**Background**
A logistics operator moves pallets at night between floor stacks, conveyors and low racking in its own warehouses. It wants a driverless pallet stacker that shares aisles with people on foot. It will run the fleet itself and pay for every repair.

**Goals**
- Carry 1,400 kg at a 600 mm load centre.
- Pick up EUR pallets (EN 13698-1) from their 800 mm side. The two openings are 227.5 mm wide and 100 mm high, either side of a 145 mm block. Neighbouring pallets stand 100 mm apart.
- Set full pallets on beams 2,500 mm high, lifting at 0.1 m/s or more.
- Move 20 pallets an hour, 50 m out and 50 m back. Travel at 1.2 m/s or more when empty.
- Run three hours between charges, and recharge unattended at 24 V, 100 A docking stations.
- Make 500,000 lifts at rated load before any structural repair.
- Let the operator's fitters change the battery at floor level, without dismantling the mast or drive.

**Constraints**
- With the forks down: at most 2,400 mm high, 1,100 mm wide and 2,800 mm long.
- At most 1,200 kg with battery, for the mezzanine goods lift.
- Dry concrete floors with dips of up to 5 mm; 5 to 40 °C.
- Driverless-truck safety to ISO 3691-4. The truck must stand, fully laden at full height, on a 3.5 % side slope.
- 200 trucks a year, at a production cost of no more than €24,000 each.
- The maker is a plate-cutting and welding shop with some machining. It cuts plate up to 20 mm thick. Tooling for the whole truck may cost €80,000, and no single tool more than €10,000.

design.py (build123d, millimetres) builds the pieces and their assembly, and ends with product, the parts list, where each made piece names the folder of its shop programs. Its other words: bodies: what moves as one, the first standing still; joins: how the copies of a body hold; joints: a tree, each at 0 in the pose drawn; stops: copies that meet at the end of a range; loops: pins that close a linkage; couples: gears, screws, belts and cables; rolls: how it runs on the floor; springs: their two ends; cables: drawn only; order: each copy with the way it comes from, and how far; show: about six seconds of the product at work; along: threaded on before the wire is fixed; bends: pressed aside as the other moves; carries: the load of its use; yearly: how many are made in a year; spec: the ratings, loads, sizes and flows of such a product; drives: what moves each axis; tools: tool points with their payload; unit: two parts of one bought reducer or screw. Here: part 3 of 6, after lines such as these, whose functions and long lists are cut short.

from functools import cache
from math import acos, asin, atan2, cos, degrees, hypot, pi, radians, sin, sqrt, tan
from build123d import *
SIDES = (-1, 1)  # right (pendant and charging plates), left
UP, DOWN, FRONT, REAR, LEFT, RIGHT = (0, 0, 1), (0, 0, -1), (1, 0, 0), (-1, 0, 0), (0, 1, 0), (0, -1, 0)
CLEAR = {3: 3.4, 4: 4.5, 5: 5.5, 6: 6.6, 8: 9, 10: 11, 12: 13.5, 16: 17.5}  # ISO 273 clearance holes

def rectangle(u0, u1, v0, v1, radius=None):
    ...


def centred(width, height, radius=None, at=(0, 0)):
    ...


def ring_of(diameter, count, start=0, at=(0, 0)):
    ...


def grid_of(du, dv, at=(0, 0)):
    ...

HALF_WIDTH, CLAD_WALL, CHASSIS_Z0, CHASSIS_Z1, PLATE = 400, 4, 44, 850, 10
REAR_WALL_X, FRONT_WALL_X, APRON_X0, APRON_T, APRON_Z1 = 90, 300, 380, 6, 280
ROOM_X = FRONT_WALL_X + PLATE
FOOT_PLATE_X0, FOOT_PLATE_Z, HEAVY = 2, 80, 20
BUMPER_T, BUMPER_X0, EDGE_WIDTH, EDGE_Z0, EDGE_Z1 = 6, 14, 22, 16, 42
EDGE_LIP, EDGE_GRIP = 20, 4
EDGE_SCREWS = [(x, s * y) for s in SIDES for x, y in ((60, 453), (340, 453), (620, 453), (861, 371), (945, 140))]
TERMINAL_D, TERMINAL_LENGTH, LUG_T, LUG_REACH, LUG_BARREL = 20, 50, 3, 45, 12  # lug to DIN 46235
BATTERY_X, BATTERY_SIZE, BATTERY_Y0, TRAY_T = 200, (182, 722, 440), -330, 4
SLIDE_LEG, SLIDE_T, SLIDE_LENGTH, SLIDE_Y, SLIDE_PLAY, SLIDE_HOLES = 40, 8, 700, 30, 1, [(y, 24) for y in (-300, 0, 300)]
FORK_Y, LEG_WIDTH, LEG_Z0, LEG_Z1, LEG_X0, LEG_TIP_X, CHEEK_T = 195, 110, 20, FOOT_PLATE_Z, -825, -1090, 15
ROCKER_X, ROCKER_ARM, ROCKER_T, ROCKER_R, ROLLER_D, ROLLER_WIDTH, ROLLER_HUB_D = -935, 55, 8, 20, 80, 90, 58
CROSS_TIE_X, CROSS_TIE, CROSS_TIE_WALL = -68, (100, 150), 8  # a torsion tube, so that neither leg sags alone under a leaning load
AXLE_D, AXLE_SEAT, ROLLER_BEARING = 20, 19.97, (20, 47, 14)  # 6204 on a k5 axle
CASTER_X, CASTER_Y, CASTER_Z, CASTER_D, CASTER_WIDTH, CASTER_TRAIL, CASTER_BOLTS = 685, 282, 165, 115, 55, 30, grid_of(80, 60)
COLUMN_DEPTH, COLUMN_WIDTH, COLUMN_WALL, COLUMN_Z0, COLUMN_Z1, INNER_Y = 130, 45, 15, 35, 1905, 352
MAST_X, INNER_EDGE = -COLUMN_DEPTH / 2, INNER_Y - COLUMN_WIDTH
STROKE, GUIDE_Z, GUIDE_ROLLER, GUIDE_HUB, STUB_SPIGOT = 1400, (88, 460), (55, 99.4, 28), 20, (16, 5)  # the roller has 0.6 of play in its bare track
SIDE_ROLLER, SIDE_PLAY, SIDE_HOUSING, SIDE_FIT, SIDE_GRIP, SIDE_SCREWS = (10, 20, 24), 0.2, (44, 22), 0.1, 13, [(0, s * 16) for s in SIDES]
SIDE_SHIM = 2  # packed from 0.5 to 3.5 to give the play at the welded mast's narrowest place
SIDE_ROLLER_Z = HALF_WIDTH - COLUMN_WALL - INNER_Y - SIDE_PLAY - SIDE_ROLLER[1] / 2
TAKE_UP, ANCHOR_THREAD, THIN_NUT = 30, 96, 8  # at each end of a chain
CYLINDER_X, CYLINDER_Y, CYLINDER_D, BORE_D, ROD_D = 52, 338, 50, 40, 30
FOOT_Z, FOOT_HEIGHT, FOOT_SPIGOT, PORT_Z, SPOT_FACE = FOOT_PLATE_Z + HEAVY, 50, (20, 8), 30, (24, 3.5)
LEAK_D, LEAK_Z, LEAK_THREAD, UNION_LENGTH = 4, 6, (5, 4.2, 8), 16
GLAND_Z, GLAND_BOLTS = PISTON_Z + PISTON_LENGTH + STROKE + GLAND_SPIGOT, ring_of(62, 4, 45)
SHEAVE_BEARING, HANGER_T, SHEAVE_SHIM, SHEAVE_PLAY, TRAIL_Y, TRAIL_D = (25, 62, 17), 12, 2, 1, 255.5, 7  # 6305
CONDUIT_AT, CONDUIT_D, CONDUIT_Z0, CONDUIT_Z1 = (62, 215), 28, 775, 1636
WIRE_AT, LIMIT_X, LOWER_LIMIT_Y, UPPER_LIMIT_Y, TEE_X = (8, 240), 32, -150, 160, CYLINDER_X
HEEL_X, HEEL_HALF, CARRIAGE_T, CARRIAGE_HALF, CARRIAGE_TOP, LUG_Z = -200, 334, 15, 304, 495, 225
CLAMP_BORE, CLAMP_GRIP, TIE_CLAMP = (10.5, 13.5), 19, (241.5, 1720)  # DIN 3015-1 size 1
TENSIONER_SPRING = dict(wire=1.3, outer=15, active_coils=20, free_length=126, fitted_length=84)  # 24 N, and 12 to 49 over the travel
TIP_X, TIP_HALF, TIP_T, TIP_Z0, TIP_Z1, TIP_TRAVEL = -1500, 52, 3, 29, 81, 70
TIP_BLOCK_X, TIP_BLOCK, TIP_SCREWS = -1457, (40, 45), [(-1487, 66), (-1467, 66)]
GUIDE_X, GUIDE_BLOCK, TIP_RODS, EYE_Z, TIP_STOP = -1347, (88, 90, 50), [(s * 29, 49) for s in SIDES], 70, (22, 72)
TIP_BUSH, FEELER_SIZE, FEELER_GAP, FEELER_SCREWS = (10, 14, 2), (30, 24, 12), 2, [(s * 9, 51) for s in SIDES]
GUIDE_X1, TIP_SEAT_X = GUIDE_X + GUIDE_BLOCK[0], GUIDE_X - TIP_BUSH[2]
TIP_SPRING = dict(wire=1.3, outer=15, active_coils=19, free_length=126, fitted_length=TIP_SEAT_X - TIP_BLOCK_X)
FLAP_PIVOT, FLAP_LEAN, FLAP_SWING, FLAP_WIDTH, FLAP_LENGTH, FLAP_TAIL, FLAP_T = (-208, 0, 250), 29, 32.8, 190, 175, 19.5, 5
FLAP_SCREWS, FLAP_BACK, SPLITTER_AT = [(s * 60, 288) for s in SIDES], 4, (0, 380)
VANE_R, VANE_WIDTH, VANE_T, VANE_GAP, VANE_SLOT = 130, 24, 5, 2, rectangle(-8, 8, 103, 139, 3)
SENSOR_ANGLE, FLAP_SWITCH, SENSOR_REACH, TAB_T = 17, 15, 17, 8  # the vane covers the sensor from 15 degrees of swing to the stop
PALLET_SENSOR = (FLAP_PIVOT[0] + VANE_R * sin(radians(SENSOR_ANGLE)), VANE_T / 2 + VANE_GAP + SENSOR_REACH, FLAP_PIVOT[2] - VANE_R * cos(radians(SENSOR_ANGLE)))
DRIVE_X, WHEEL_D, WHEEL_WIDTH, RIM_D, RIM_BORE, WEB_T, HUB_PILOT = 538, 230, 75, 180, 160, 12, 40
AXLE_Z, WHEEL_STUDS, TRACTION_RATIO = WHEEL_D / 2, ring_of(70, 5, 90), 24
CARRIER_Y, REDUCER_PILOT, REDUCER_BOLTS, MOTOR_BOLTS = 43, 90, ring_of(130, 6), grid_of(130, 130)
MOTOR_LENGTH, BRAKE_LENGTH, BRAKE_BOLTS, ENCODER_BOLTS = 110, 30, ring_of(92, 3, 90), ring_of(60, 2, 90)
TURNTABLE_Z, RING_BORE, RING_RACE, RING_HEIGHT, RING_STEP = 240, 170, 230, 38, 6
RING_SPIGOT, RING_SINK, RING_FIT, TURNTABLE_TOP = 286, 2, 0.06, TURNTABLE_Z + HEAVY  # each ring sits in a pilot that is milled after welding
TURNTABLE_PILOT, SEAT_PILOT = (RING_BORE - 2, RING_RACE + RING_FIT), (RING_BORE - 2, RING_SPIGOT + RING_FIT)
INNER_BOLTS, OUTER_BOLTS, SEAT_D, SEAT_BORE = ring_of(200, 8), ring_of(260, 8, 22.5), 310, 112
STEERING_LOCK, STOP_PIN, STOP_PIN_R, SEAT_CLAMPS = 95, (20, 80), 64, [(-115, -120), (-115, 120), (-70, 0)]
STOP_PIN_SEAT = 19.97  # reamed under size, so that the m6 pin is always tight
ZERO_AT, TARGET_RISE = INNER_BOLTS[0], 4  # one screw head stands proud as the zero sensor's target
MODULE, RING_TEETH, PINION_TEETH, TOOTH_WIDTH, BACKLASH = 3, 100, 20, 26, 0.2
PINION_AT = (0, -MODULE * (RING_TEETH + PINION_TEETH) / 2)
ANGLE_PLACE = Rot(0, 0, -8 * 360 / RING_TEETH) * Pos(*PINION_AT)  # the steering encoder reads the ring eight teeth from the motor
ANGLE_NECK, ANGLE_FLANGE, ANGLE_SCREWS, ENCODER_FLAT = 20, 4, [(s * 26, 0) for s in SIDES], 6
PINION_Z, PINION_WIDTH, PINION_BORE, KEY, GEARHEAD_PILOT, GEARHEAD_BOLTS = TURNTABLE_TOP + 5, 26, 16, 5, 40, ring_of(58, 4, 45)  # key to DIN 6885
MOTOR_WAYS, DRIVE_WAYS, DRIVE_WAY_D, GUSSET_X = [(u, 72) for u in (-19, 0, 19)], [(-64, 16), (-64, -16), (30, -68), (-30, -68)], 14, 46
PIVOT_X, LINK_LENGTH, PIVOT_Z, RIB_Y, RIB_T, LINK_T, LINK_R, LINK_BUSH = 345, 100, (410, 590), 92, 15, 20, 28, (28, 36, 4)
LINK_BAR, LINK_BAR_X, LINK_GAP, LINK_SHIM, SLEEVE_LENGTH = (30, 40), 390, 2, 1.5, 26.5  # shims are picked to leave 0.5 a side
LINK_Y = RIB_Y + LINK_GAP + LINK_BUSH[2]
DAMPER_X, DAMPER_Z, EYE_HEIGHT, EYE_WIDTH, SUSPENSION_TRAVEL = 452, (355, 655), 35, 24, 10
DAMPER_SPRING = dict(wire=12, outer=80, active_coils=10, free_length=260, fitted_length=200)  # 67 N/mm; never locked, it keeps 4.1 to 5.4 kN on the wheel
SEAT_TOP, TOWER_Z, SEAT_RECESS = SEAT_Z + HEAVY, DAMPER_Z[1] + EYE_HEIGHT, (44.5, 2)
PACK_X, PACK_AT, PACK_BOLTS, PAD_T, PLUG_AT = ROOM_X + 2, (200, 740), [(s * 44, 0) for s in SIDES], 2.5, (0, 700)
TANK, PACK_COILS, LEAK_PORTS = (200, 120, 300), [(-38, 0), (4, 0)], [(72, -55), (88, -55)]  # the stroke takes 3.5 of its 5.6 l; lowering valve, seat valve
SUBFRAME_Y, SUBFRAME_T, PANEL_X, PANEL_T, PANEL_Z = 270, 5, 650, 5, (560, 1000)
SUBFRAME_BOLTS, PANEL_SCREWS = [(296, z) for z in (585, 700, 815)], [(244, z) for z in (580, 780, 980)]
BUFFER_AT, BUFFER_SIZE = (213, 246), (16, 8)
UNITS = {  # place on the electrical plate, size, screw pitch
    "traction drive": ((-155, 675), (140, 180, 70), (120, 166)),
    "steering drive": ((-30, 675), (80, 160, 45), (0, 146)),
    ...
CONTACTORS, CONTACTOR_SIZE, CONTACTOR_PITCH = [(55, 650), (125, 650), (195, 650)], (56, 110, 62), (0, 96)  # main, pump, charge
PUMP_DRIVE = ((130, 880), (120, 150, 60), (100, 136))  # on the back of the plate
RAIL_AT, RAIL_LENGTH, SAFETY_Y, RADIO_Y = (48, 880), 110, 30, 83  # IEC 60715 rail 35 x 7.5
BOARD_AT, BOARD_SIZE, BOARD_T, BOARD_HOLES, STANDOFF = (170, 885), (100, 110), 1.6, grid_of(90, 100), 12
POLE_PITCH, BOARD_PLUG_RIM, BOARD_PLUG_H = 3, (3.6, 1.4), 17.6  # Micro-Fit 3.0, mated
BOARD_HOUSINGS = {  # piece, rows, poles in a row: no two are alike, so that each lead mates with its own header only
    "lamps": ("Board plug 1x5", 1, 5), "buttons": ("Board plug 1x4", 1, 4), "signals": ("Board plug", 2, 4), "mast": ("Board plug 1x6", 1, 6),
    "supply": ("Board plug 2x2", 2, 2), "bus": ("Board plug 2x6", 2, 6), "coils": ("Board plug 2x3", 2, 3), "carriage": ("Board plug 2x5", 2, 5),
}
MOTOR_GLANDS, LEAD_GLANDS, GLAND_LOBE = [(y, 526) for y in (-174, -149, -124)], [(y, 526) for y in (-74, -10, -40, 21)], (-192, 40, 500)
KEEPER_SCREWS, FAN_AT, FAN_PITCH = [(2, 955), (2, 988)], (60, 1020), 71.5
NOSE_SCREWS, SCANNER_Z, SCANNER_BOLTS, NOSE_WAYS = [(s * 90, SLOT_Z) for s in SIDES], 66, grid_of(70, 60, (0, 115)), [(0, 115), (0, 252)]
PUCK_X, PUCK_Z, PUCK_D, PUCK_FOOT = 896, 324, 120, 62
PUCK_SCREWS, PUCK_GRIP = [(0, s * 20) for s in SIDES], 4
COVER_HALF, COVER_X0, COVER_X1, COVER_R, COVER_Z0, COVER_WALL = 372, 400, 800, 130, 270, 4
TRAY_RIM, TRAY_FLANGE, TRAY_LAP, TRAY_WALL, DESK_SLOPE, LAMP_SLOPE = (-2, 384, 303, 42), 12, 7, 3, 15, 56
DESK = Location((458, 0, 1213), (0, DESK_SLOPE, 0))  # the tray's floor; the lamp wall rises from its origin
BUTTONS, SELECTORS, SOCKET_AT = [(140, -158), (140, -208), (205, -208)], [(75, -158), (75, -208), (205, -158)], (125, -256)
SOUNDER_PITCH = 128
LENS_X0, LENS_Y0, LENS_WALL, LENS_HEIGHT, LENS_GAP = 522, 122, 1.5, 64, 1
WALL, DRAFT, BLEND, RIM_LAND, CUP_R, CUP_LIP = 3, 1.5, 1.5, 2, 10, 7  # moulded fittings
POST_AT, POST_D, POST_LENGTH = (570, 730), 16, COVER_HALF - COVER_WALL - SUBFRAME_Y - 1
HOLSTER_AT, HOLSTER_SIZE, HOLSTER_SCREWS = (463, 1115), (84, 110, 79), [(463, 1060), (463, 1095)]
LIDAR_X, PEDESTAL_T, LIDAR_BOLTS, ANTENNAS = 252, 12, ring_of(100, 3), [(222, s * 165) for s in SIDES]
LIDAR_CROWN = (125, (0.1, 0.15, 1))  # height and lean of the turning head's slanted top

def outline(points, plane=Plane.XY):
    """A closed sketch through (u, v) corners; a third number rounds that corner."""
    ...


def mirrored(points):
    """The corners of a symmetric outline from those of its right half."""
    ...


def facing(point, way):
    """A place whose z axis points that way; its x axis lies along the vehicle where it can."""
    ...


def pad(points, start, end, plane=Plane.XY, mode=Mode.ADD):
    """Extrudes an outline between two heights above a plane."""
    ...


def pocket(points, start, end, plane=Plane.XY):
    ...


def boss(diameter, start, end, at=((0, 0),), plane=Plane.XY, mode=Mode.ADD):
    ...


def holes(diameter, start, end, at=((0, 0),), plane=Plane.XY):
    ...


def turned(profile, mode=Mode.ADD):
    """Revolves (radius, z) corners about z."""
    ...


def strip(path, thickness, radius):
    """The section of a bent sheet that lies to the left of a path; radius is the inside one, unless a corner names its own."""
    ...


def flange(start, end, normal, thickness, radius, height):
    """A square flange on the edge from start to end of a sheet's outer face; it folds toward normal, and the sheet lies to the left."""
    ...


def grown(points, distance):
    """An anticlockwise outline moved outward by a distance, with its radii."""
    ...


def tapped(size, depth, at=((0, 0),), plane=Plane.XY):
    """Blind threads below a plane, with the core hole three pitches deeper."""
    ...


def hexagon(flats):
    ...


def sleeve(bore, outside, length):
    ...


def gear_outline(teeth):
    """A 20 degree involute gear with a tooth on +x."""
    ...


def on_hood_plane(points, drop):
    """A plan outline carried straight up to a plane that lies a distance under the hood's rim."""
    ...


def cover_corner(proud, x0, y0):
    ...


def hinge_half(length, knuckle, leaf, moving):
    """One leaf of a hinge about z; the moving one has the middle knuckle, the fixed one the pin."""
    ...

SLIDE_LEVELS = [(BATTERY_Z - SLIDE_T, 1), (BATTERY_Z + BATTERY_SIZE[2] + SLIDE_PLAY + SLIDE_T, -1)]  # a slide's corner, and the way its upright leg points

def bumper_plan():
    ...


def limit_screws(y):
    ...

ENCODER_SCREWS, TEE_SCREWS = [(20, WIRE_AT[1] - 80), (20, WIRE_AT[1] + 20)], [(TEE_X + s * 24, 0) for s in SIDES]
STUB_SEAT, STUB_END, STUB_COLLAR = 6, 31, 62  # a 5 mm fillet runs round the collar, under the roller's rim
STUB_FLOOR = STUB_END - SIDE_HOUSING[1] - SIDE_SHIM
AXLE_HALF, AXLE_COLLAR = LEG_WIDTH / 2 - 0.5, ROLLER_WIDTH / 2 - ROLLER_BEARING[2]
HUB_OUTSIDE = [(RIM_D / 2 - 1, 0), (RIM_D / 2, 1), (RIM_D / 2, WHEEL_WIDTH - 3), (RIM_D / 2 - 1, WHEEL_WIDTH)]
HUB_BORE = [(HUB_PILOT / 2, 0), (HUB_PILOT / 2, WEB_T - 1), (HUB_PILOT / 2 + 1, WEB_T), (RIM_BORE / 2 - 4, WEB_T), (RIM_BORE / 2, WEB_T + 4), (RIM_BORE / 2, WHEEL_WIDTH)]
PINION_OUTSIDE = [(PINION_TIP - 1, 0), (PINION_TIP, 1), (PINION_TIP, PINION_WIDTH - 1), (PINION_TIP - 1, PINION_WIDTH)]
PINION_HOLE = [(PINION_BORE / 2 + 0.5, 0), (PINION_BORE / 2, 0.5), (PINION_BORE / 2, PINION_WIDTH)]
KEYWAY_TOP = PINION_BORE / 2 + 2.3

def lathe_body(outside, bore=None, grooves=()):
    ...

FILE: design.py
def make_tip_shoe():
    with BuildPart() as part:
        pad(strip([(-TIP_HALF, TIP_Z1 + 5), (-TIP_HALF, TIP_Z0), (TIP_HALF, TIP_Z0), (TIP_HALF, TIP_Z1 + 5)], TIP_T, TIP_T), TIP_X - 5, -1210, Plane.YZ)
        pad([(TIP_X, 0), (-1200, 0), (-1200, TIP_Z0 + 20), (-1330, TIP_Z0 + 20, 20), (-1400, TIP_Z1, 20), (TIP_X, TIP_Z1, 6)], -60, 60, Plane.XZ, Mode.INTERSECT)
        holes(CLEAR[5], -60, 60, TIP_SCREWS, Plane.XZ)
        pocket(rectangle(GUIDE_X1 - TIP_TRAVEL - 10, GUIDE_X1, -20, 20, 3), TIP_Z0, TIP_Z0 + TIP_T)  # frees the contact sensor after 6 mm of travel
    return part.part


def make_tip_block():
    (length, height), half = TIP_BLOCK, TIP_HALF - TIP_T
    with BuildPart() as part:
        pad(rectangle(-half, half, TIP_Z1 - height, TIP_Z1), -length, 0, Plane.YZ)
        holes(14, -length, 0, [(0, EYE_Z)], Plane.YZ)
        tapped(8, 15, TIP_RODS, Plane.YZ)
        for s in SIDES:
            for x, z in TIP_SCREWS:
                tapped(5, 11, plane=Plane(facing((x - TIP_BLOCK_X, s * half, z), (0, s, 0))))
    return part.part


def make_pallet_flap():
    with BuildPart() as part:
        pad(rectangle(-FLAP_TAIL, FLAP_LENGTH, -FLAP_WIDTH / 2, FLAP_WIDTH / 2, 5), -FLAP_BACK - FLAP_T, -FLAP_BACK, Plane.YZ)
    return part.part


def make_flap_vane():
    """An arc about the flap's pivot that passes through the carriage plate, beside the pallet sensor."""
    reach = VANE_R + VANE_WIDTH
    with BuildPart() as part:
        turned(centred(VANE_WIDTH, VANE_T, at=(VANE_R, 0)))
        pad([(-FLAP_BACK, 0), (0, 0), (reach * tan(radians(SENSOR_ANGLE + FLAP_LEAN - FLAP_SWITCH)), reach), (-FLAP_BACK, reach)], -VANE_T, VANE_T, mode=Mode.INTERSECT)
    return part.part


def make_sensor_tab():
    with BuildPart() as part:
        pad([(HEEL_X + CARRIAGE_T - PALLET_SENSOR[0], -16), (16, -16, 8), (16, 16, 8), (HEEL_X + CARRIAGE_T - PALLET_SENSOR[0], 16)], -TAB_T, 0)
        holes(12, -TAB_T, 0)
    return part.part


def make_flap_hinge(moving):
    with BuildPart() as part:
        add(hinge_half(170, 8, rectangle(-4, -2, 1, 32) if moving else [(2, -1), (6, -1), (6, -50), (8, -50), (8, 1), (2, 1)], moving))
        holes(CLEAR[5], 0, 8, [(FLAP_PIVOT[2] - z, y) for y, z in FLAP_SCREWS], Plane.YZ)
    return part.part


# Drive unit

def ring_pilot(diameters, start):
    turned(rectangle(diameters[0] / 2, diameters[1] / 2, start, start + RING_SINK), Mode.SUBTRACT)

def make_drive_seat():
    """The turntable's stop pin runs in the wide part of the bore."""
    radius = STOP_PIN[0] / 2
    end = [tuple((Rot(0, 0, STEERING_LOCK) * Pos(r, radius)).position)[:2] for r in (30, 100)]
    with BuildSketch() as track:
        Circle(STOP_PIN_R + radius + 1.5)
        add(outline([*end, (100, 100), (100, -100), *[(u, -v) for u, v in reversed(end)]]), mode=Mode.INTERSECT)
        Circle(SEAT_BORE / 2)
    with BuildPart() as part:
        pad([(-SEAT_D / 2 + 6, -SEAT_D / 2, 50), (SEAT_D / 2, -SEAT_D / 2, 140), (SEAT_D / 2, SEAT_D / 2, 140), (-SEAT_D / 2 + 6, SEAT_D / 2, 50)], 0, HEAVY)
        extrude(track.sketch, HEAVY, dir=UP, mode=Mode.SUBTRACT)
        ring_pilot(SEAT_PILOT, 0)
        holes(CLEAR[8], 0, HEAVY, OUTER_BOLTS)
        holes(CLEAR[6], 0, HEAVY, SEAT_CLAMPS)  # hold it on the mill
        holes(12, 0, HEAVY, [ZERO_AT])
    return part.part


def make_seat_upright():
    x = PIVOT_X + LINK_LENGTH
    with BuildPart() as part:
        pad([(x - 25, SEAT_TOP), (x + 130, SEAT_TOP), (x + 130, SEAT_TOP + 20), (x + 20, PIVOT_Z[1] + 24, 15), (x - 25, PIVOT_Z[1] + 24, 15)], -RIB_T / 2, RIB_T / 2, Plane.XZ)
        holes(16, -RIB_T, RIB_T, [(x, z) for z in PIVOT_Z], Plane.XZ)
        holes(30, -RIB_T, RIB_T, [(DAMPER_X, DAMPER_Z[0])], Plane.XZ)
    return part.part


def make_link_arm():
    with BuildPart() as part:
        with BuildSketch():
            with Locations((LINK_LENGTH / 2, 0)):
                SlotCenterToCenter(LINK_LENGTH, 2 * LINK_R)
        extrude(amount=LINK_T)
        holes(LINK_BUSH[1], 0, LINK_T, [(0, 0), (LINK_LENGTH, 0)])
    return part.part


def make_link_bar():
    with BuildPart() as part:
        pad(centred(*LINK_BAR), -LINK_Y, LINK_Y, Plane.XZ)
    return part.part


def make_turntable():
    with BuildPart() as part:
        pad([(42, -221, 40), (42, -150, 30), (119, -100, 60), (119, 120, 110), (-119, 120, 110), (-119, -160, 8), (-20, -221, 40)], 0, HEAVY)
        pocket(mirrored([(ANGLE_NECK / 2 + 0.3, -40), (ANGLE_NECK / 2 + 0.3, ANGLE_NECK / 2 + 0.5, ANGLE_NECK / 2)]), 0, HEAVY, Plane(ANGLE_PLACE))
        tapped(4, 10, ANGLE_SCREWS, -Plane(ANGLE_PLACE))
        ring_pilot(TURNTABLE_PILOT, HEAVY - RING_SINK)
        holes(8, 0, HEAVY, INNER_BOLTS)
        holes(STOP_PIN_SEAT, 0, HEAVY, [(STOP_PIN_R, 0)])
        holes(DRIVE_WAY_D, 0, HEAVY, MOTOR_WAYS + DRIVE_WAYS)
        holes(GEARHEAD_PILOT, 0, HEAVY, [PINION_AT])
        holes(CLEAR[5], 0, HEAVY, [(u, PINION_AT[1] + v) for u, v in GEARHEAD_BOLTS])
    return part.part


def make_wheel_carrier():
    top = TURNTABLE_Z - AXLE_Z
    with BuildPart() as part:
        pad(mirrored([(80, -top), (80, 80, 14)]), 0, HEAVY)
        holes(REDUCER_PILOT, 0, HEAVY)
        holes(8, 0, HEAVY, REDUCER_BOLTS + MOTOR_BOLTS)
    return part.part


def make_carrier_gusset():
    with BuildPart() as part:
        pad([(0, -8), (0, -48), (8, -48), (40, -8), (40, 0), (8, 0)], -PLATE / 2, PLATE / 2, Plane.YZ)
    return part.part


def make_wheel_hub():
    with BuildPart() as part:
        lathe_body(HUB_OUTSIDE, HUB_BORE)
        holes(CLEAR[10], 0, WEB_T, WHEEL_STUDS)
    return part.part


def make_steering_pinion():
    with BuildPart() as part:
        lathe_body([(r + 0.01, z) for r, z in PINION_OUTSIDE], PINION_HOLE)
        extrude(gear_outline(PINION_TEETH), PINION_WIDTH, dir=UP, mode=Mode.INTERSECT)
        pocket(rectangle(0, KEYWAY_TOP, -KEY / 2, KEY / 2), 0, PINION_WIDTH)
    return part.part


# Subframe and electrical plate

@cache
def subframe():
    reach, y = 2 * SUBFRAME_T, SUBFRAME_Y
    x0, x1, (z0, z1) = ROOM_X + reach, PANEL_X - reach, PANEL_Z
    near, far = [(DESK * Pos(u, y, -TRAY_WALL - BUFFER_SIZE[1] - reach)).position for u in (172, 250)]
    drop = Plane(DESK).z_dir * -30
    with BuildPart() as part:
        pad([(x0, z0), (x1, z0), (x1, z1 + 20), *[(p.X, p.Z) for p in (far + drop, far, near, near + drop * 3)], (x0 + 30, CHASSIS_Z1 - 10), (x0, CHASSIS_Z1 - 10)], -y, SUBFRAME_T - y, Plane.XZ)
        flange((x0, y - SUBFRAME_T, z0), (x0, y - SUBFRAME_T, CHASSIS_Z1 - 10), LEFT, SUBFRAME_T, SUBFRAME_T, 46)
        flange((x1, y, z0), (x1, y, z1), RIGHT, SUBFRAME_T, SUBFRAME_T, 38)
        flange(far, near, RIGHT, SUBFRAME_T, SUBFRAME_T, 36)
        for window in (rectangle(365, 535, 600, 805, 25), [(440, 850, 12), (600, 850, 25), (600, 1000, 12)]):
            pocket(window, -y, SUBFRAME_T - y, Plane.XZ)
        holes(CLEAR[6], -y, SUBFRAME_T - y, [POST_AT], Plane.XZ)
        holes(CLEAR[8], ROOM_X, ROOM_X + SUBFRAME_T, SUBFRAME_BOLTS, Plane.YZ)
        holes(5, PANEL_X - SUBFRAME_T, PANEL_X, PANEL_SCREWS, Plane.YZ)
        holes(5, -TRAY_WALL - BUFFER_SIZE[1] - SUBFRAME_T - 1, 0, [BUFFER_AT], Plane(DESK))
    return part.part


def make_left_subframe():
    return subframe()


def make_right_subframe():
    return subframe().mirror(Plane.XZ)


def unit_screws(pitch, at=(0, 0)):
    return sorted(set(grid_of(*pitch, at)))


UNIT_SCREWS = [spot for at, _, pitch in UNITS.values() for spot in unit_screws(pitch, at)] + [spot for at in CONTACTORS for spot in unit_screws(CONTACTOR_PITCH, at)]
RAIL_SCREWS, PUMP_DRIVE_SCREWS = unit_screws((RAIL_LENGTH - 24, 0), RAIL_AT), unit_screws(PUMP_DRIVE[2], PUMP_DRIVE[0])
BOARD_POSTS = [(BOARD_AT[0] + u, BOARD_AT[1] + v) for u, v in BOARD_HOLES]


def make_electrical_plate():
    with BuildPart() as part:
        pad(rectangle(6 - SUBFRAME_Y, SUBFRAME_Y - 6, *PANEL_Z, 8), 0, PANEL_T)
        pad(rectangle(*GLAND_LOBE, PANEL_Z[0] + 10, 8), 0, PANEL_T)
        holes(16, 0, PANEL_T, MOTOR_GLANDS + LEAD_GLANDS)
        holes(CLEAR[5], 0, PANEL_T, [(s * y, z) for s in SIDES for y, z in PANEL_SCREWS])
        holes(5, 0, PANEL_T, UNIT_SCREWS + PUMP_DRIVE_SCREWS + RAIL_SCREWS + KEEPER_SCREWS)
        holes(4.2, 0, PANEL_T, BOARD_POSTS)
    return part.part


def make_interface_board():
    with BuildPart() as part:
        pad(centred(*BOARD_SIZE), 0, BOARD_T)
        holes(3.2, 0, BOARD_T, BOARD_HOLES)
    return part.part


def make_damper_spring():
    return sleeve(DAMPER_SPRING["outer"] - 2 * DAMPER_SPRING["wire"], DAMPER_SPRING["outer"], DAMPER_SPRING["fitted_length"])


def make_spring_seat():
    with BuildPart() as part:
        boss(DAMPER_SPRING["outer"] + 6, 0, PLATE)
        pocket(rectangle(-8.2, 70, -8.2, 8.2, 8), 0, PLATE)
        holes(SEAT_RECESS[0], PLATE - SEAT_RECESS[1], PLATE)
    return part.part


def make_tip_spring():
    return sleeve(TIP_SPRING["outer"] - 2 * TIP_SPRING["wire"], TIP_SPRING["outer"], TIP_SPRING["fitted_length"])


def make_tensioner_spring():
    return sleeve(TENSIONER_SPRING["outer"] - 2 * TENSIONER_SPRING["wire"], TENSIONER_SPRING["outer"], TENSIONER_SPRING["fitted_length"])


# Standard parts

CAP_HEAD = {3: (5.5, 2.5), 4: (7, 3), 5: (8.5, 4), 6: (10, 5), 8: (13, 6), 10: (16, 8), 12: (18, 10), 16: (24, 14)}  # head diameter, key
BUTTON_HEAD = {4: (7.6, 2.2, 2.5), 5: (9.5, 2.75, 3), 6: (10.5, 3.3, 4), 8: (14, 4.4, 5)}  # head diameter, height, key
NUT = {4: (7, 3.2), 6: (10, 5.2), 10: (16, 8.4), 12: (18, 10.8), 16: (24, 14.8)}  # across flats, height
WASHER = {6: (6.4, 12, 1.6), 10: (10.5, 20, 2)}
CONE_WASHER = (10.5, 23, 2.5)  # DIN 6796, pressed flat


def shank(size, length):
    return [(0, -length), (size / 2 - 0.6, -length), (size / 2, 0.6 - length)]


@cache
def make_cap_screw(size, length):
    head, key = CAP_HEAD[size]
    with BuildPart() as part:
        turned([*shank(size, length), (size / 2, 0), (head / 2, 0), (head / 2, 0.9 * size), (head / 2 - 0.08 * size, size), (0, size)])
        pocket(hexagon(key), 0.45 * size, size)
    return part.part


@cache
def make_button_screw(size, length):
    head, height, key = BUTTON_HEAD[size]
    with BuildPart() as part:
        turned([*shank(size, length), (size / 2, 0), (head / 2, 0), (head / 2, 0.15 * height), (0.45 * head, 0.4 * height), (0.22 * head, height), (0, height)])
        pocket(hexagon(key), 0.4 * height, height)
    return part.part


@cache
def make_countersunk_screw(size, length):
    with BuildPart() as part:
        turned([*shank(size, length), (size / 2, -0.62 * size), (1.12 * size, 0), (0, 0)])
        pocket(hexagon(BUTTON_HEAD[size][2]), -0.44 * size, 0)
    return part.part


@cache
def make_set_screw(size, length):
    with BuildPart() as part:
        turned([*shank(size, length), (size / 2, 0), (0, 0)])
        pocket(hexagon(size / 2), -size / 2, 0)
    return part.part


def make_shoulder_screw(diameter, length, thread, thread_length, head, height):
    with BuildPart() as part:
        turned([*shank(thread, length + thread_length), (thread / 2, -length), (diameter / 2 - 0.02, -length), (diameter / 2 - 0.02, 0), (head / 2, 0), (head / 2, height), (0, height)])
        pocket(hexagon(diameter / 2), height / 3, height)
    return part.part


@cache
def make_nut(size, height=None):
    with BuildPart() as part:
        pad(hexagon(NUT[size][0]), 0, height or NUT[size][1])
        holes(size, 0, 2 * size)
    return part.part


@cache
def make_lock_nut(size):
    flats, height = NUT[size]
    with BuildPart() as part:
        add(make_nut(size))
        turned([(size / 2, height), (0.47 * flats, height), (0.4 * flats, height + 0.3 * size), (size / 2, height + 0.3 * size)])
    return part.part


@cache
def make_washer(size):
    return sleeve(*WASHER[size])


def make_spacer_bolt(size, length):
    with BuildPart() as part:
        turned([*shank(size, 1.5 * size), (size / 2, 0), (0, 0)])
        pad(hexagon(NUT[size][0]), 0, length)
    return part.part


def make_dowel(diameter, length):
    with BuildPart() as part:
        boss(diameter, 0, length)
        chamfer(part.edges().filter_by(GeomType.CIRCLE), diameter / 10)
    return part.part


def make_hood_pad():
    with BuildPart() as part:
        boss(BUFFER_SIZE[0], 0, BUFFER_SIZE[1])
        turned([*shank(5, 10), (2.5, 0), (0, 0)])
    return part.part


def make_circlip(groove, outside, thickness):
    with BuildPart() as part:
        add(sleeve(groove, outside, thickness))
        pocket(rectangle(-2, 2, 0, outside), 0, thickness)
    return part.part


def make_bearing_ring(bore, outside, width, inner):
    race = bore + 0.32 * (outside - bore)
    return sleeve(bore, race, width) if inner else sleeve(race + 0.1, outside, width)


def make_flanged_bush(bore, outside, collar, length, collar_d):
    with BuildPart() as part:
        turned([(bore / 2, -length), (outside / 2 - 0.5, -length), (outside / 2, 1 - length), (outside / 2, 0), (collar_d / 2, 0), (collar_d / 2, collar), (bore / 2, collar)])
    return part.part


@cache
def make_grommet(bore, hole, wall, lip):
    waist = hole / 2 + 0.2
    with BuildPart() as part:
        turned([(bore / 2, -wall - 3), (hole / 2 - 0.5, -wall - 3), (waist + 0.4, -wall), (waist, -wall), (waist, 0), (lip / 2, 0), (lip / 2, 2), (bore / 2, 2)])
    return part.part


@cache
def make_conduit_bush():
    with BuildPart() as part:
        boss(CONDUIT_D + 4, -10, 2)
        holes(CONDUIT_D - 6, 0, 2)
        holes(CONDUIT_D - 0.6, -10, 0)
    return part.part


@cache
def make_cable_gland(size, bore):  # EN 62444
    with BuildPart() as part:
        turned([(0, -8), (size / 2, -8), (size / 2, 24, 2), (0, 24)])
        for z0, z1 in ((0, 5), (9, 19)):
            pad(hexagon(size + 4), z0, z1)
        holes(bore, -8, 24)
    return part.part


@cache
def make_cable_clamp():
    with BuildPart() as part:
        pad(rectangle(-8, 20, 0, 27, 1), -15, 15, Plane.XZ)
        holes(TRAIL_D, -15, 15, [CLAMP_BORE], Plane.XZ)
        holes(CLEAR[6], 0, 27)
        holes(11, CLAMP_GRIP, 27)
    return part.part


# Bought units: running gear and lift

def make_load_roller_hub():
    _, seat, width = ROLLER_BEARING
    with BuildPart() as part:
        boss(ROLLER_HUB_D, -ROLLER_WIDTH / 2, ROLLER_WIDTH / 2)
        holes(seat - 6, -ROLLER_WIDTH / 2, ROLLER_WIDTH / 2)
        for s in SIDES:
            holes(seat - 0.012, s * (ROLLER_WIDTH / 2 - width), s * ROLLER_WIDTH / 2)
    return part.part


def make_tyre(bore, outside, width):
    with BuildPart() as part:
        turned([(bore / 2, -width / 2), (outside / 2, -width / 2, outside / 30), (outside / 2, width / 2, outside / 30), (bore / 2, width / 2)])
    return part.part


def make_caster_top():
    with BuildPart() as part:
        pad(centred(100, 84, 8), -10, 0)
        boss(76, -18, -10)
        boss(20, -34, -18)
        boss(30, -38, -34)
        holes(8, -10, 0, CASTER_BOLTS)
    return part.part


def make_caster_fork():
    axle, gap = (-CASTER_TRAIL, CASTER_D / 2 - CASTER_Z), CASTER_WIDTH / 2 + 0.3
    with BuildPart() as part:
        boss(80, -33.9, -18.05)
        for s in SIDES:
            pad([(22, -30), (-22, -30), (axle[0] - 20, axle[1] - 16, 14), (axle[0] + 14, axle[1] - 16, 14)], s * gap, s * (gap + 5), Plane.XZ)
        boss(15, -gap, gap, [axle], Plane.XZ)
        holes(20.1, -34, -18)
    return part.part


def make_guide_roller():
    bore, outside, width = GUIDE_ROLLER
    with BuildPart() as part:
        add(Pos(0, 0, STUB_END - width) * make_bearing_ring(bore, outside, width, False))
        holes(outside - 18, 0, STUB_SEAT)
        holes(outside - 18, STUB_SEAT + GUIDE_HUB, STUB_END)
    return part.part


def make_side_roller_housing():
    """Slips into a stub, on to its shims; two screws clock and hold it."""
    (pin, diameter, width), radius, floor = SIDE_ROLLER, (SIDE_HOUSING[0] - SIDE_FIT) / 2, STUB_FLOOR + SIDE_SHIM
    with BuildPart() as part:
        lathe_body([(radius - 0.5, floor), (radius, floor + 1), (radius, STUB_END)])
        pocket(centred(width + 0.2, diameter + 1), SIDE_ROLLER_Z - diameter / 2 - 0.5, STUB_END)
        boss(pin, -width / 2 - 1, width / 2 + 1, [(0, SIDE_ROLLER_Z)], Plane.YZ)
        holes(CLEAR[4], floor, STUB_END, SIDE_SCREWS)
        holes(8, floor + SIDE_GRIP, STUB_END, SIDE_SCREWS)
    return part.part


def make_chain_anchor():
    with BuildPart() as part:
        turned([*shank(16, ANCHOR_THREAD), (8, 0), (0, 0)])
        pad(mirrored([(10, 0), (10, 36, 8)]), -12, 12, Plane.XZ)
        pocket(rectangle(-11, 11, 16, 37), -6.5, 6.5, Plane.XZ)
        boss(5.1, -14, 14, [(0, 26)], Plane.XZ)  # ISO 4347 pin
    return part.part


def make_burst_valve():
    with BuildPart() as part:
        boss(14, -11, 0)
        pad(hexagon(19), 0, 18)
        boss(17, 18, 34)
        holes(6, -11, 34)
    return part.part


def make_leak_union():
    with BuildPart() as part:
        boss(LEAK_THREAD[0], -6, 0)
        pad(hexagon(10), 0, 10)
        boss(9, 10, UNION_LENGTH)
        holes(2.5, -6, UNION_LENGTH)
    return part.part


def make_oil_tee():
    with BuildPart() as part:
        pad(centred(62, 30, 3), 0, 8)
        pad(centred(30, 30), 8, PORT_Z + 15)
        boss(17, -35, 35, [(0, PORT_Z)], Plane.XZ)
        boss(17, PORT_Z, PORT_Z + 35)
        holes(6, -35, 35, [(0, PORT_Z)], Plane.XZ)
        holes(7, PORT_Z - 4, PORT_Z + 35)
        holes(CLEAR[5], 0, 8, [(x - TEE_X, y) for x, y in TEE_SCREWS])
    return part.part


def make_power_pack():  # valve block between tank and motor
    with BuildPart() as part:
        pad(rectangle(0, 150, -60, 60, 3), -40, 40)
        pad(rectangle(8, 8 + TANK[0], -TANK[1] / 2, TANK[1] / 2, 18), -40 - TANK[2], -40)
        boss(24, -40, -18, [(193, 38)])  # filler with its breather filter
        boss(10, -TANK[1] / 2 - 3, 0, LEAK_PORTS, Plane.XZ)
        boss(114, 40, 215, [(76, 0)])
        boss(100, 215, 235, [(76, 0)])
        boss(16, 235, 255, [(76, s * 28) for s in SIDES])
        boss(38, 150, 205, PACK_COILS, Plane.YZ)
        boss(22, 150, 178, [(42, 0)], Plane.YZ)
        boss(18, -40, 0, plane=Plane.YZ)
        holes(6, -40, 10, plane=Plane.YZ)
        holes(10, 0, 26, PACK_BOLTS, Plane.YZ)
    return part.part


def make_pack_pad():
    with BuildPart() as part:
        pad(centred(120, 80, 5), 0, PAD_T, Plane.YZ)
        holes(30, 0, PAD_T, plane=Plane.YZ)
        holes(WASHER[10][1] + 0.5, 0, PAD_T, PACK_BOLTS, Plane.YZ)  # steel spacers take the screws' load
    return part.part


def make_slewing_inner_ring():
    race, middle = RING_RACE / 2, (RING_HEIGHT + RING_STEP) / 2
    with BuildPart() as part:
        turned([(RING_BORE / 2, 0), (race, 0), (race, middle - 4), (race + 4, middle), (race, middle + 4), (race, RING_HEIGHT), (RING_BORE / 2, RING_HEIGHT)])
        holes(CLEAR[8], 0, RING_HEIGHT, INNER_BOLTS)
        holes(15, RING_HEIGHT - 9, RING_HEIGHT, INNER_BOLTS)
    return part.part


def make_slewing_gear_ring():
    race, middle, top = RING_RACE / 2 + 0.05, (RING_HEIGHT + RING_STEP) / 2, RING_HEIGHT + RING_STEP
    with BuildPart() as part:
        extrude(Pos(0, 0, RING_STEP) * gear_outline(RING_TEETH), TOOTH_WIDTH, dir=UP)
        boss(RING_SPIGOT, RING_STEP + TOOTH_WIDTH, top)
        turned([(0, 0), (race, 0), (race, middle - 4), (race + 4, middle), (race, middle + 4), (race, top), (0, top)], Mode.SUBTRACT)
        holes(8, top - 24, top, OUTER_BOLTS)
    return part.part


FLANGE_Y = WEB_T - WHEEL_WIDTH / 2
MOTOR_Y = CARRIER_Y + HEAVY


def make_reducer_case():
    with BuildPart() as part:
        turned([(30.05, FLANGE_Y + 12.1), (55, FLANGE_Y + 12.1), (55, CARRIER_Y - 12), (74, CARRIER_Y - 12), (74, CARRIER_Y), (REDUCER_PILOT / 2 - 0.02, CARRIER_Y),
                (REDUCER_PILOT / 2 - 0.02, CARRIER_Y + 9), (REDUCER_PILOT / 2 - 1, CARRIER_Y + 10), (17.05, CARRIER_Y + 10), (17.05, 22.1), (22.05, 22.1), (22.05, 16.1), (36.05, 16.1), (36.05, 7.9), (30.05, 7.9)])
        holes(CLEAR[8], CARRIER_Y - 12, CARRIER_Y, REDUCER_BOLTS)
    return part.part


def make_reducer_output():
    with BuildPart() as part:
        turned([(0, FLANGE_Y - 10), (HUB_PILOT / 2 - 1, FLANGE_Y - 10), (HUB_PILOT / 2 - 0.03, FLANGE_Y - 9), (HUB_PILOT / 2 - 0.03, FLANGE_Y), (48, FLANGE_Y), (48, FLANGE_Y + 12),
                (30, FLANGE_Y + 12), (30, 8), (36, 8), (36, 16), (0, 16)])
        boss(10, FLANGE_Y - 27, FLANGE_Y, WHEEL_STUDS)
    return part.part


def make_reducer_input():
    with BuildPart() as part:
        boss(34, 16.2, CARRIER_Y + 12)
        boss(44, 16.2, 22)
        holes(19.04, 22, CARRIER_Y + 12)
        pocket(rectangle(0, 12.3, -3.02, 3.02), 22, CARRIER_Y + 12)
    return part.part


def make_traction_stator():
    with BuildPart() as part:
        pad(centred(152, 152, 10), 0, 12)
        boss(REDUCER_PILOT - 0.04, -4, 0)
        boss(146, 12, MOTOR_LENGTH)
        for z in range(50, MOTOR_LENGTH - 5, 12):
            turned(rectangle(69, 74, z, z + 6), Mode.SUBTRACT)
        pad(rectangle(-28, 28, -96, -60, 4), 66, MOTOR_LENGTH)
        holes(CLEAR[8], 0, 12, MOTOR_BOLTS)
        holes(25.1, -4, MOTOR_LENGTH)
        holes(81, 18, MOTOR_LENGTH - 18)
        holes(5, MOTOR_LENGTH - 14, MOTOR_LENGTH, BRAKE_BOLTS)
    return part.part


def make_traction_rotor():
    with BuildPart() as part:
        boss(19, -38, -4)
        pad(rectangle(0, 12, -3, 3), -36, -10)
        boss(25, -4, MOTOR_LENGTH)
        boss(80, 18.2, MOTOR_LENGTH - 18.2)
        boss(15, MOTOR_LENGTH, MOTOR_LENGTH + BRAKE_LENGTH + 8)
        pocket(rectangle(ENCODER_FLAT, 8, -8, 8), MOTOR_LENGTH + BRAKE_LENGTH, MOTOR_LENGTH + BRAKE_LENGTH + 8)
    return part.part


def make_traction_brake():
    with BuildPart() as part:
        boss(106, 0, BRAKE_LENGTH)
        turned(rectangle(50, 54, 8, 12), Mode.SUBTRACT)
        holes(15.1, 0, BRAKE_LENGTH)
        holes(CLEAR[5], 0, BRAKE_LENGTH, BRAKE_BOLTS)
        holes(3, BRAKE_LENGTH - 9, BRAKE_LENGTH, ENCODER_BOLTS)
    return part.part


def make_traction_encoder():
    with BuildPart() as part:
        boss(48, 0, 16)
        pad(centred(14, 70, 5), 0, 2)
        holes(15.1, 0, 10)
        holes(24.1, 1.9, 9.1)
        holes(CLEAR[3], 0, 2, ENCODER_BOLTS)
    return part.part


def make_encoder_hub():
    """Sits on the flat of the motor's shaft, so that it can't slip."""
    with BuildPart() as part:
        add(sleeve(15.02, 24, 7))
        pad(rectangle(ENCODER_FLAT + 0.02, 8, -6, 6), 0, 7)
    return part.part


def make_steering_encoder():
    with BuildPart() as part:
        boss(38, -52, 0)
        pad(centred(64, 20, 6), -ANGLE_FLANGE, 0)
        boss(ANGLE_NECK, 0, HEAVY + 6)
        holes(10.05, -20, HEAVY + 6)
        holes(16.1, -26.1, -19.9)
        holes(CLEAR[4], -ANGLE_FLANGE, 0, ANGLE_SCREWS)
    return part.part


def make_encoder_pinion():
    with BuildPart() as part:
        boss(16, -26, -20)
        boss(10, -20, HEAVY + 10)
        extrude(Pos(0, 0, HEAVY + 10) * gear_outline(PINION_TEETH), 12, dir=UP)
    return part.part


def make_steering_motor():  # gearhead, motor and encoder
    with BuildPart() as part:
        boss(GEARHEAD_PILOT - 0.04, 0, 5)
        boss(70, -70, 0)
        pad(centred(64, 64, 6), -84, -70)
        pad(centred(60, 60, 10), -160, -84)
        boss(56, -184, -160)
        boss(18, 20, 44, [(0, -120)], Plane.YZ)
        holes(20.1, -30, 5)
        holes(30, -40.1, -29.9)
        holes(5, -14, 0, GEARHEAD_BOLTS)
    return part.part


SHAFT_SHOULDER = PINION_Z - TURNTABLE_Z
SHAFT_TOP = SHAFT_SHOULDER + PINION_WIDTH - 0.5


def make_steering_shaft():
    with BuildPart() as part:
        boss(29, -40, -30)
        boss(20, -30, SHAFT_SHOULDER)
        boss(PINION_BORE - 0.02, SHAFT_SHOULDER, SHAFT_TOP)
        pad(rectangle(0, KEYWAY_TOP - 0.3, 0.01 - KEY / 2, KEY / 2 - 0.01), SHAFT_SHOULDER + 2, SHAFT_TOP - 2)
        holes(6, SHAFT_TOP - 18, SHAFT_TOP)
    return part.part


DAMPER_LENGTH = DAMPER_Z[1] - DAMPER_Z[0]
PERCH = (DAMPER_LENGTH - DAMPER_SPRING["fitted_length"]) / 2


def damper_end(perch):
    boss(32, -EYE_WIDTH / 2 + 0.1, EYE_WIDTH / 2 - 0.1, plane=Plane.XZ)
    turned([(0, 12), (10, 12), (10, PERCH - 24), *perch, (0, perch[-1][1])])
    holes(12.1, -EYE_WIDTH, EYE_WIDTH, plane=Plane.XZ)


def make_damper_body():
    with BuildPart() as part:
        damper_end([(43, PERCH - 6), (43, PERCH), (27, PERCH), (27, PERCH + 8)])
        boss(52, PERCH, 200)
        holes(34.1, DAMPER_LENGTH / 2 - 10 - SUSPENSION_TRAVEL, DAMPER_LENGTH / 2 + 10 + SUSPENSION_TRAVEL)
        holes(16.1, DAMPER_LENGTH / 2, 200)
    return part.part


def make_damper_rod():
    with BuildPart() as part:
        damper_end([(22, PERCH - 16), (22, PERCH - 8)])
        boss(16, PERCH - 8, DAMPER_LENGTH / 2)
        boss(34, DAMPER_LENGTH / 2 - 10, DAMPER_LENGTH / 2 + 10)
    return part.part


def make_bumper_edge():
    with BuildPart() as part:
        pad(grown(bumper_plan(), EDGE_WIDTH), EDGE_Z0, EDGE_Z1)
        fillet([e for e in part.edges() if e.bounding_box().size.Z < 1 and e.center().X > BUMPER_X0], 11)
        pocket(bumper_plan(), CHASSIS_Z0 - BUMPER_T, CHASSIS_Z0)
        pocket([(p[0] - 30 * (len(p) == 2), *p[1:]) for p in grown(bumper_plan(), -EDGE_LIP)], EDGE_Z0, CHASSIS_Z0)
        holes(CLEAR[5], EDGE_Z0, EDGE_Z1, EDGE_SCREWS)
        holes(10, EDGE_Z0, CHASSIS_Z0 - BUMPER_T - EDGE_GRIP, EDGE_SCREWS)
        split(bisect_by=Plane.YZ.offset(BUMPER_X0))
    return part.part


# Bought units: electrics

BATTERY_POSTS = [(s * 30, 510) for s in SIDES]


def make_battery():
    depth, length, height = BATTERY_SIZE
    with BuildPart() as part:
        pad(rectangle(-depth / 2, depth / 2, 0, length, 5), 0, height)
        chamfer(part.edges().group_by(Axis.Z)[0], 4)
        pocket(rectangle(8 - depth / 2, depth / 2 - 8, 8, length - 8, 4), height - 4, height)
        for spot in BATTERY_POSTS:
            pad(centred(30, 30, 4, spot), height - 4, height + 34)
        pocket(centred(110, 34, 14, (0, height - 70)), -length, 22 - length, Plane.XZ)
    return part.part


def housed(size, pitch):
    """A unit's foot plate with its screw holes, and its case between the screws."""
    width, height, depth = size
    pad(centred(width, height, 4), 0, 5)
    pad(centred(width - 30 * (not pitch[1]), height - 30 * bool(pitch[1]), 4), 5, depth)
    holes(CLEAR[5], 0, 5, unit_screws(pitch))


def make_finned_unit(layout):
    _, (width, height, depth), pitch = layout
    with BuildPart() as part:
        housed((width, height, depth), pitch)
        with Locations((0, 0, depth)):
            with GridLocations(12, 0, int(width / 12) - 1, 1):
                Box(6, height - 50, 12, mode=Mode.SUBTRACT)
    return part.part


def make_plain_unit(size, pitch):
    with BuildPart() as part:
        housed(size, pitch)
    return part.part


def make_contactor():
    with BuildPart() as part:
        housed(CONTACTOR_SIZE, CONTACTOR_PITCH)
        boss(40, CONTACTOR_SIZE[2], CONTACTOR_SIZE[2] + 14)
    return part.part


def make_mounting_rail():
    with BuildPart() as part:
        pad(mirrored([(13.5, 0), (13.5, 6.5), (17.5, 6.5), (17.5, 7.5), (12.5, 7.5), (12.5, 1)]), -RAIL_LENGTH / 2, RAIL_LENGTH / 2, Plane.YZ)
        holes(CLEAR[5], 0, 1, unit_screws((RAIL_LENGTH - 24, 0)))
    return part.part


def make_rail_module(width, depth):
    with BuildPart() as part:
        pad(mirrored([(50, 3), (50, depth - 30), (32, depth - 30), (32, depth, 4)]), -width / 2, width / 2, Plane.YZ)
        pocket(mirrored([(17, 3), (17, 6.5), (17.5, 6.5), (17.5, 7.5)]), -width / 2, width / 2, Plane.YZ)
    return part.part


def make_board_plug(name):
    _, rows, columns = BOARD_HOUSINGS[name]
    length, width = columns * POLE_PITCH + BOARD_PLUG_RIM[0], rows * POLE_PITCH + BOARD_PLUG_RIM[1]
    with BuildPart() as part:
        pad(centred(length, width), 0, 9.9)
        pad(centred(length - 2, width), 9.9, BOARD_PLUG_H)
        pad(rectangle(-2, 2, -width / 2 - 2.5, -width / 2), 5, BOARD_PLUG_H)
    return part.part


@cache
def make_harness_plug(size):  # socket and plug, mated
    length, width, height = size
    with BuildPart() as part:
        pad(centred(length, width, 3), 0, height)
        pocket(centred(1, width), height - 2, height)
    return part.part


def make_cable_lug():
    with BuildPart() as part:
        pad([(-10, -10, 9), (18, -10, 3), (18, 10, 3), (-10, 10, 9)], 0, LUG_T)
        boss(LUG_BARREL, 16, LUG_REACH, [(0, LUG_BARREL / 2 + 0.5)], Plane.YZ)
        holes(WASHER[10][0], 0, LUG_T)
    return part.part


def make_fan():
    with BuildPart() as part:
        pad(centred(80, 80, 4), 0, 25)
        holes(76, 0, 25)
        boss(32, 0, 23)
        with Locations((0, 0, 12)):
            with PolarLocations(27, 7):
                Box(25, 20, 1.5, rotation=(45, 0, 0))
        with Locations((0, 0, 24)):
            with GridLocations(9, 0, 7, 1):
                Box(2, 78, 2)
        holes(4, 0, 25, grid_of(FAN_PITCH, FAN_PITCH))
    return part.part


def make_sounder():
    with BuildPart() as part:
        turned([(0, 16), (20, 16), (56, 0), (70, 0), (70, 8), (54, 8), (30, 22), (30, 40), (0, 40)])
        holes(4, 0, 8, ring_of(SOUNDER_PITCH, 3))
    return part.part

def make_limit_sensor():
    with BuildPart() as part:
        pad(rectangle(-29, 10, -18, 18, 3), 0, 25)
        holes(CLEAR[5], 0, 25, [(0, y) for _, y in limit_screws(0)])
    return part.part


def make_tip_contact_sensor():
    """Looks down at the steel floor of the shoe, and is on only while the tip stands out."""
    (width, height, depth), face = FEELER_SIZE, TIP_Z0 + TIP_T + FEELER_GAP
    with BuildPart() as part:
        pad(rectangle(-width / 2, width / 2, face, face + height, 2), 0, depth)
        holes(CLEAR[4], 0, depth, FEELER_SCREWS)
    return part.part


def make_height_encoder():
    with BuildPart() as part:
        pad(rectangle(-5, 29, -88, 28, 3), 0, 5)
        pad(rectangle(-70, 10, 5, 85, 14), -5, 29, Plane.YZ)
        boss(9, 70, 100)
        holes(CLEAR[5], 0, 5, [(x - WIRE_AT[0], y - WIRE_AT[1]) for x, y in ENCODER_SCREWS])
    return part.part


@cache
def make_barrel_sensor(reach):
    """An M12 sensor with its lock nut on z = 0, and its IEC 61076-2-101 plug."""
    with BuildPart() as part:
        boss(12, -reach, 8)
        pad(hexagon(16), 0, 4)
        boss(14, 8, 30)
    return part.part


def make_navigation_lidar():
    with BuildPart() as part:
        turned([(0, 0), (69, 0), (69, 24, 30), (61, 58, 40), (41, 84, 14), (40, 140), (0, 140)])
        split(bisect_by=Plane((0, 0, LIDAR_CROWN[0]), z_dir=LIDAR_CROWN[1]), keep=Keep.BOTTOM)
        fillet(part.faces().sort_by(Axis.Z)[-1].edges(), 2)
        turned(rectangle(39, 45, 90, 92), Mode.SUBTRACT)  # the seam under its turning head
        pocket(rectangle(-16, 16, 95, 117, 3), 33, 45, Plane.YZ.rotated((0, 0, -25)))  # the window
        holes(5, 0, 12, LIDAR_BOLTS)
        boss(16, -10, 0)
    return part.part


def make_obstacle_lidar():
    with BuildPart() as part:
        turned([(0, 0), (PUCK_FOOT / 2, 0), (PUCK_D / 2 - 6, 7), (PUCK_D / 2 - 3, 14), (PUCK_D / 2, 14), (PUCK_D / 2, 28, 4), (0, 28)])
        revolve(outline(rectangle(PUCK_D / 2 - 2, PUCK_D, 17, 22), Plane.XZ.rotated((0, 0, -50))), Axis.Z, 100, mode=Mode.SUBTRACT)  # the window
        boss(12, -12, 0)
        holes(3, 0, 8, PUCK_SCREWS)
    return part.part


def make_safety_scanner():
    with BuildPart() as part:
        pad([(-52, -51), (53, -51, 24), (53, 51, 24), (-52, 51)], 0, 92)
        turned([(0, 92), (36, 92), (45, 138), (47, 138), (47, 152, 5), (0, 152)])
        holes(5, -52, -40, [(y, z - SCANNER_Z) for y, z in SCANNER_BOLTS], Plane.YZ)
        boss(16, -64, -52, [(0, NOSE_WAYS[0][1] - SCANNER_Z)], Plane.YZ)
    return part.part


def make_antenna():
    with BuildPart() as part:
        turned([(0, -16), (6, -16), (6, 0), (16, 0), (14, 14, 8), (5, 20, 3), (5, 38, 4), (0, 38)])
    return part.part


BARREL, CAM_SQUARE, CAM_T = 34, 7, 2.5


def panel_device(head):
    """A 22 mm panel device: its head above z = 0, its threaded barrel below."""
    with BuildPart() as part:
        turned([(0, -BARREL), (9, -BARREL), (9, -22), (11, -22), (11, 0), *head, (0, head[-1][1])])
    return part.part


@cache
def make_lamp():
    return panel_device([(16, 0), (16, 5), (14, 5), (14, 14, 6)])


@cache
def make_push_button():
    return panel_device([(15, 0), (15, 10, 1), (12, 10), (12, 15, 2)])


def make_selector():
    with BuildPart() as part:
        add(panel_device([(15, 0), (15, 10, 1)]))
        pad(centred(26, 7, 3), 10, 26)
    return part.part


def make_stop_button():
    return panel_device([(15, 0), (15, 9), (11, 9), (11, 15), (21, 17), (21, 30, 8)])


def make_panel_socket():
    return panel_device([(15, 0), (15, 4), (12, 4), (12, 14), (8, 14), (8, 4)])


def make_lock():
    with BuildPart() as part:
        add(panel_device([(15, 0), (14, 8, 2)]))
        holes(12.1, -BARREL, 8)
        holes(16.1, 2, 8)
        pocket([(-1.5, -1.5), (8.5, -1.5), (8.5, 8.5, 8), (-1.5, 8.5)], -12.1, -7.9)  # a quarter turn
    return part.part


def make_lock_barrel():
    with BuildPart() as part:
        boss(12, -BARREL, 2.05)
        boss(16, 2.05, 8)
        pad(rectangle(-1.5, 1.5, 0, 8), -12, -8)
        pad(centred(CAM_SQUARE, CAM_SQUARE), -BARREL - CAM_T + 0.2, -BARREL)
        pocket(centred(2.5, 10), 3, 8)
        holes(5, -BARREL - CAM_T, 12 - BARREL)
    return part.part


def make_lock_cam():
    with BuildPart() as part:
        pad([(-12, 0), (-19, -25), (-42, -25), (-42, -25 - CAM_T), (-17, -25 - CAM_T), (-10, -CAM_T),
             (19, -CAM_T), (22, 3.3), (36, 3.3), (36, 5.8), (20.5, 5.8), (17.5, 0)], -9, 9, Plane.XZ)
        pocket(grown(centred(CAM_SQUARE, CAM_SQUARE), 0.03), -CAM_T, 0)
    return part.part


def make_display():
    with BuildPart() as part:
        pad(centred(96, 168, 3), -15, 0)
        pad(centred(112, 186, 8), 0, 5)
        for s in SIDES:  # its panel clips
            pad([(s * v, z) for v, z in ((83, -15), (84, -15), (86.2, -WALL), (85.2, -WALL))], -15, 15, Plane.YZ)
        pocket(centred(56, 118, 2, (-10, 0)), 3, 5)
        for spot in [(u, s * 77) for s in SIDES for u in (-34, -12, 10, 32)] + [(38, 22 * k) for k in range(-2, 3)]:
            pad(centred(14, 16, at=spot), 5, 6)
    return part.part


def make_display_glass():
    with BuildPart() as part:
        pad(centred(55.8, 117.8, 2, (-10, 0)), 3, 4.6)
    return part.part


@cache
def led_strip():
    with BuildPart() as part:
        extrude(on_hood_plane(cover_corner(2.5, LENS_X0 + 50, LENS_Y0 + 50), 26), 11, dir=DOWN)
        pocket(cover_corner(0, LENS_X0, LENS_Y0), 900, 1200)
    return part.part


def make_led_strip(side):
    return led_strip() if side < 0 else led_strip().mirror(Plane.XZ)


PENDANT_TAIL, PENDANT_FOOT = (0, -205, 53), 49


def make_pendant():
    with BuildPart() as part:
        pad(rectangle(-35.5, 35.5, 6.5, 72.5, 6), -58, PENDANT_FOOT, Plane.XZ)
        pocket(rectangle(-6, 6, 0, 11), -58, PENDANT_FOOT, Plane.XZ)
        with Locations((0, 8, 72.5)):
            with GridLocations(17, 11, 3, 8):
                Box(15, 7, 5)
        pad(mirrored([(28, 58), (28, 96, 12)]), 20, 60)
        pocket(mirrored([(22, 58), (22, 90, 7)]), 20, 60)
        pad(mirrored([(14, 58), (14, 82, 5)]), 26, 54)
        loft([outline(centred(w, d, 11, (0, z)), Plane.XZ.offset(drop)) for drop, w, d, z in ((PENDANT_FOOT, 46, 38, 50), (100, 40, 34, 52), (170, 42, 34, PENDANT_TAIL[2]))])
        pad(strip([(-49, 16), (-130, 16), (-168, 42)], 5, 16), -9, 9, Plane.YZ)
        with Locations(Plane.XZ.offset(170).location * Pos(0, PENDANT_TAIL[2])):
            Cone(13, 7, -170 - PENDANT_TAIL[1], align=(Align.CENTER, Align.CENTER, Align.MIN))
    return part.part


HOLSTER = Plane.XZ.offset(COVER_HALF).location * Pos(*HOLSTER_AT) * Rot(90 + DRAFT, 0, 0)
PENDANT_PLACE = HOLSTER * Pos(0, 0, HOLSTER_SIZE[1] - WALL - PENDANT_FOOT) * Rot(-90, 0, 0)
CORD_PLUG, PLUG_LENGTH = DESK * Pos(*SOCKET_AT, 14), 48
CORD_ROUTE = [(468, -425, 822), (505, -426, 818), (560, -425, 885), (615, -422, 1000), (648, -414, 1100), (652, -385, 1190), (636, -335, 1262), (612, -285, 1284)]


def make_coiled_cord():
    turns, steps, first, last = 46, 4, 1, 41
    start, end, way = (PENDANT_PLACE * Pos(*PENDANT_TAIL)).position, (CORD_PLUG * Pos(0, 0, PLUG_LENGTH)).position, Plane(CORD_PLUG).z_dir
    core = Edge.make_spline([start, *map(Vector, CORD_ROUTE), end], [Plane(HOLSTER).z_dir, -way], scale=False)

    def wire(turn):
        ahead, angle = core.tangent_at(turn / turns), 2 * pi * turn
        side = ahead.cross(Vector(0.5, 0.85, -0.15)).normalized()
        swell = sin(pi / 2 * min(1, max(0, min(turn - first, last - turn)))) ** 2
        return core.position_at(turn / turns) + (side * cos(angle) + ahead.cross(side) * sin(angle)) * 9 * swell

    rings, normal = [], Vector(FRONT)
    for k in range(turns * steps + 1):
        before, after = max(k / steps - 1e-3, 0), min(k / steps + 1e-3, turns)
        lead = (wire(after) - wire(before)) / (after - before) * (0.35 / steps)
        ahead = lead.normalized()
        normal = (normal - ahead * normal.dot(ahead)).normalized()
        rings.append(([[wire(k / steps) + (normal * a + ahead.cross(normal) * b) * 3.5 * s for a, b in ((1, 0), (1, 4 / 3), (-1, 4 / 3), (-1, 0))] for s in SIDES], lead))
    skin = [Face.make_bezier_surface([near, [p + out for p in near], [p - back for p in far], far]) for (a, out), (b, back) in zip(rings, rings[1:]) for near, far in zip(a, b)]
    ends = [Face(Wire([Edge.make_bezier(*half) for half in rings[k][0]])) for k in (0, -1)]
    return Solid(Shell(skin + ends)).fix()


def make_cord_plug():
    with BuildPart() as part:
        turned([(0, -8), (8, -8), (8, 0), (13, 0), (13, 16), (11, 16), (11, 34), (7, PLUG_LENGTH), (0, PLUG_LENGTH)])
    return part.part


# Places

def outward(side, x, y, z):
    return facing((x, side * y, z), (0, side, 0))


def inward(side, x, y, z):
    return facing((x, side * y, z), (0, -side, 0))


def spread(place, spots, z=0, flip=False):
    return [place * Pos(u, v, z) * Rot(180 * flip, 0, 0) for u, v in spots]


def cross_wall(x):
    return Plane.YZ.offset(x).location


FLIP = Rot(180, 0, 0)
LEGS = [Pos(0, s * FORK_Y, 0) for s in SIDES]
TORSION_TUBE = facing((CROSS_TIE_X, 0, LEG_Z0 + CROSS_TIE[1] / 2), RIGHT)
SLIDES = [Plane((x, SLIDE_Y, z), x_dir=(0, way * s, 0), z_dir=(s, 0, 0)).location for z, way in SLIDE_LEVELS for x, s in ((REAR_WALL_X + PLATE, 1), (FRONT_WALL_X, -1))]
ROCKERS = [leg * facing((ROCKER_X, 0, ROLLER_D / 2), LEFT) for leg in LEGS]
LOAD_ROLLERS = [rocker * Pos(s * ROCKER_ARM, 0, 0) for rocker in ROCKERS for s in SIDES]
ROLLER_BEARINGS = [roller * Pos(0, 0, z) for roller in LOAD_ROLLERS for z in (-ROLLER_WIDTH / 2, AXLE_COLLAR)]
CASTERS = [Pos(CASTER_X, s * CASTER_Y, CASTER_Z) for s in SIDES]
CASTER_AXLES = [caster * facing((-CASTER_TRAIL, 0, CASTER_D / 2 - CASTER_Z), LEFT) for caster in CASTERS]
STUBS = [outward(s, MAST_X, y, z) for y in (INNER_Y, CARRIAGE_HALF) for s in SIDES for z in GUIDE_Z]
SIDE_ROLLERS = [stub * Pos(0, 0, SIDE_ROLLER_Z) * Rot(0, 90, 0) for stub in STUBS]
CYLINDERS = [Pos(CYLINDER_X, s * CYLINDER_Y, 0) * Rot(0, 0, 90 - 90 * s) for s in SIDES]
GLANDS = [p * Pos(0, 0, GLAND_Z) * Rot(0, 0, -90) for p in CYLINDERS]
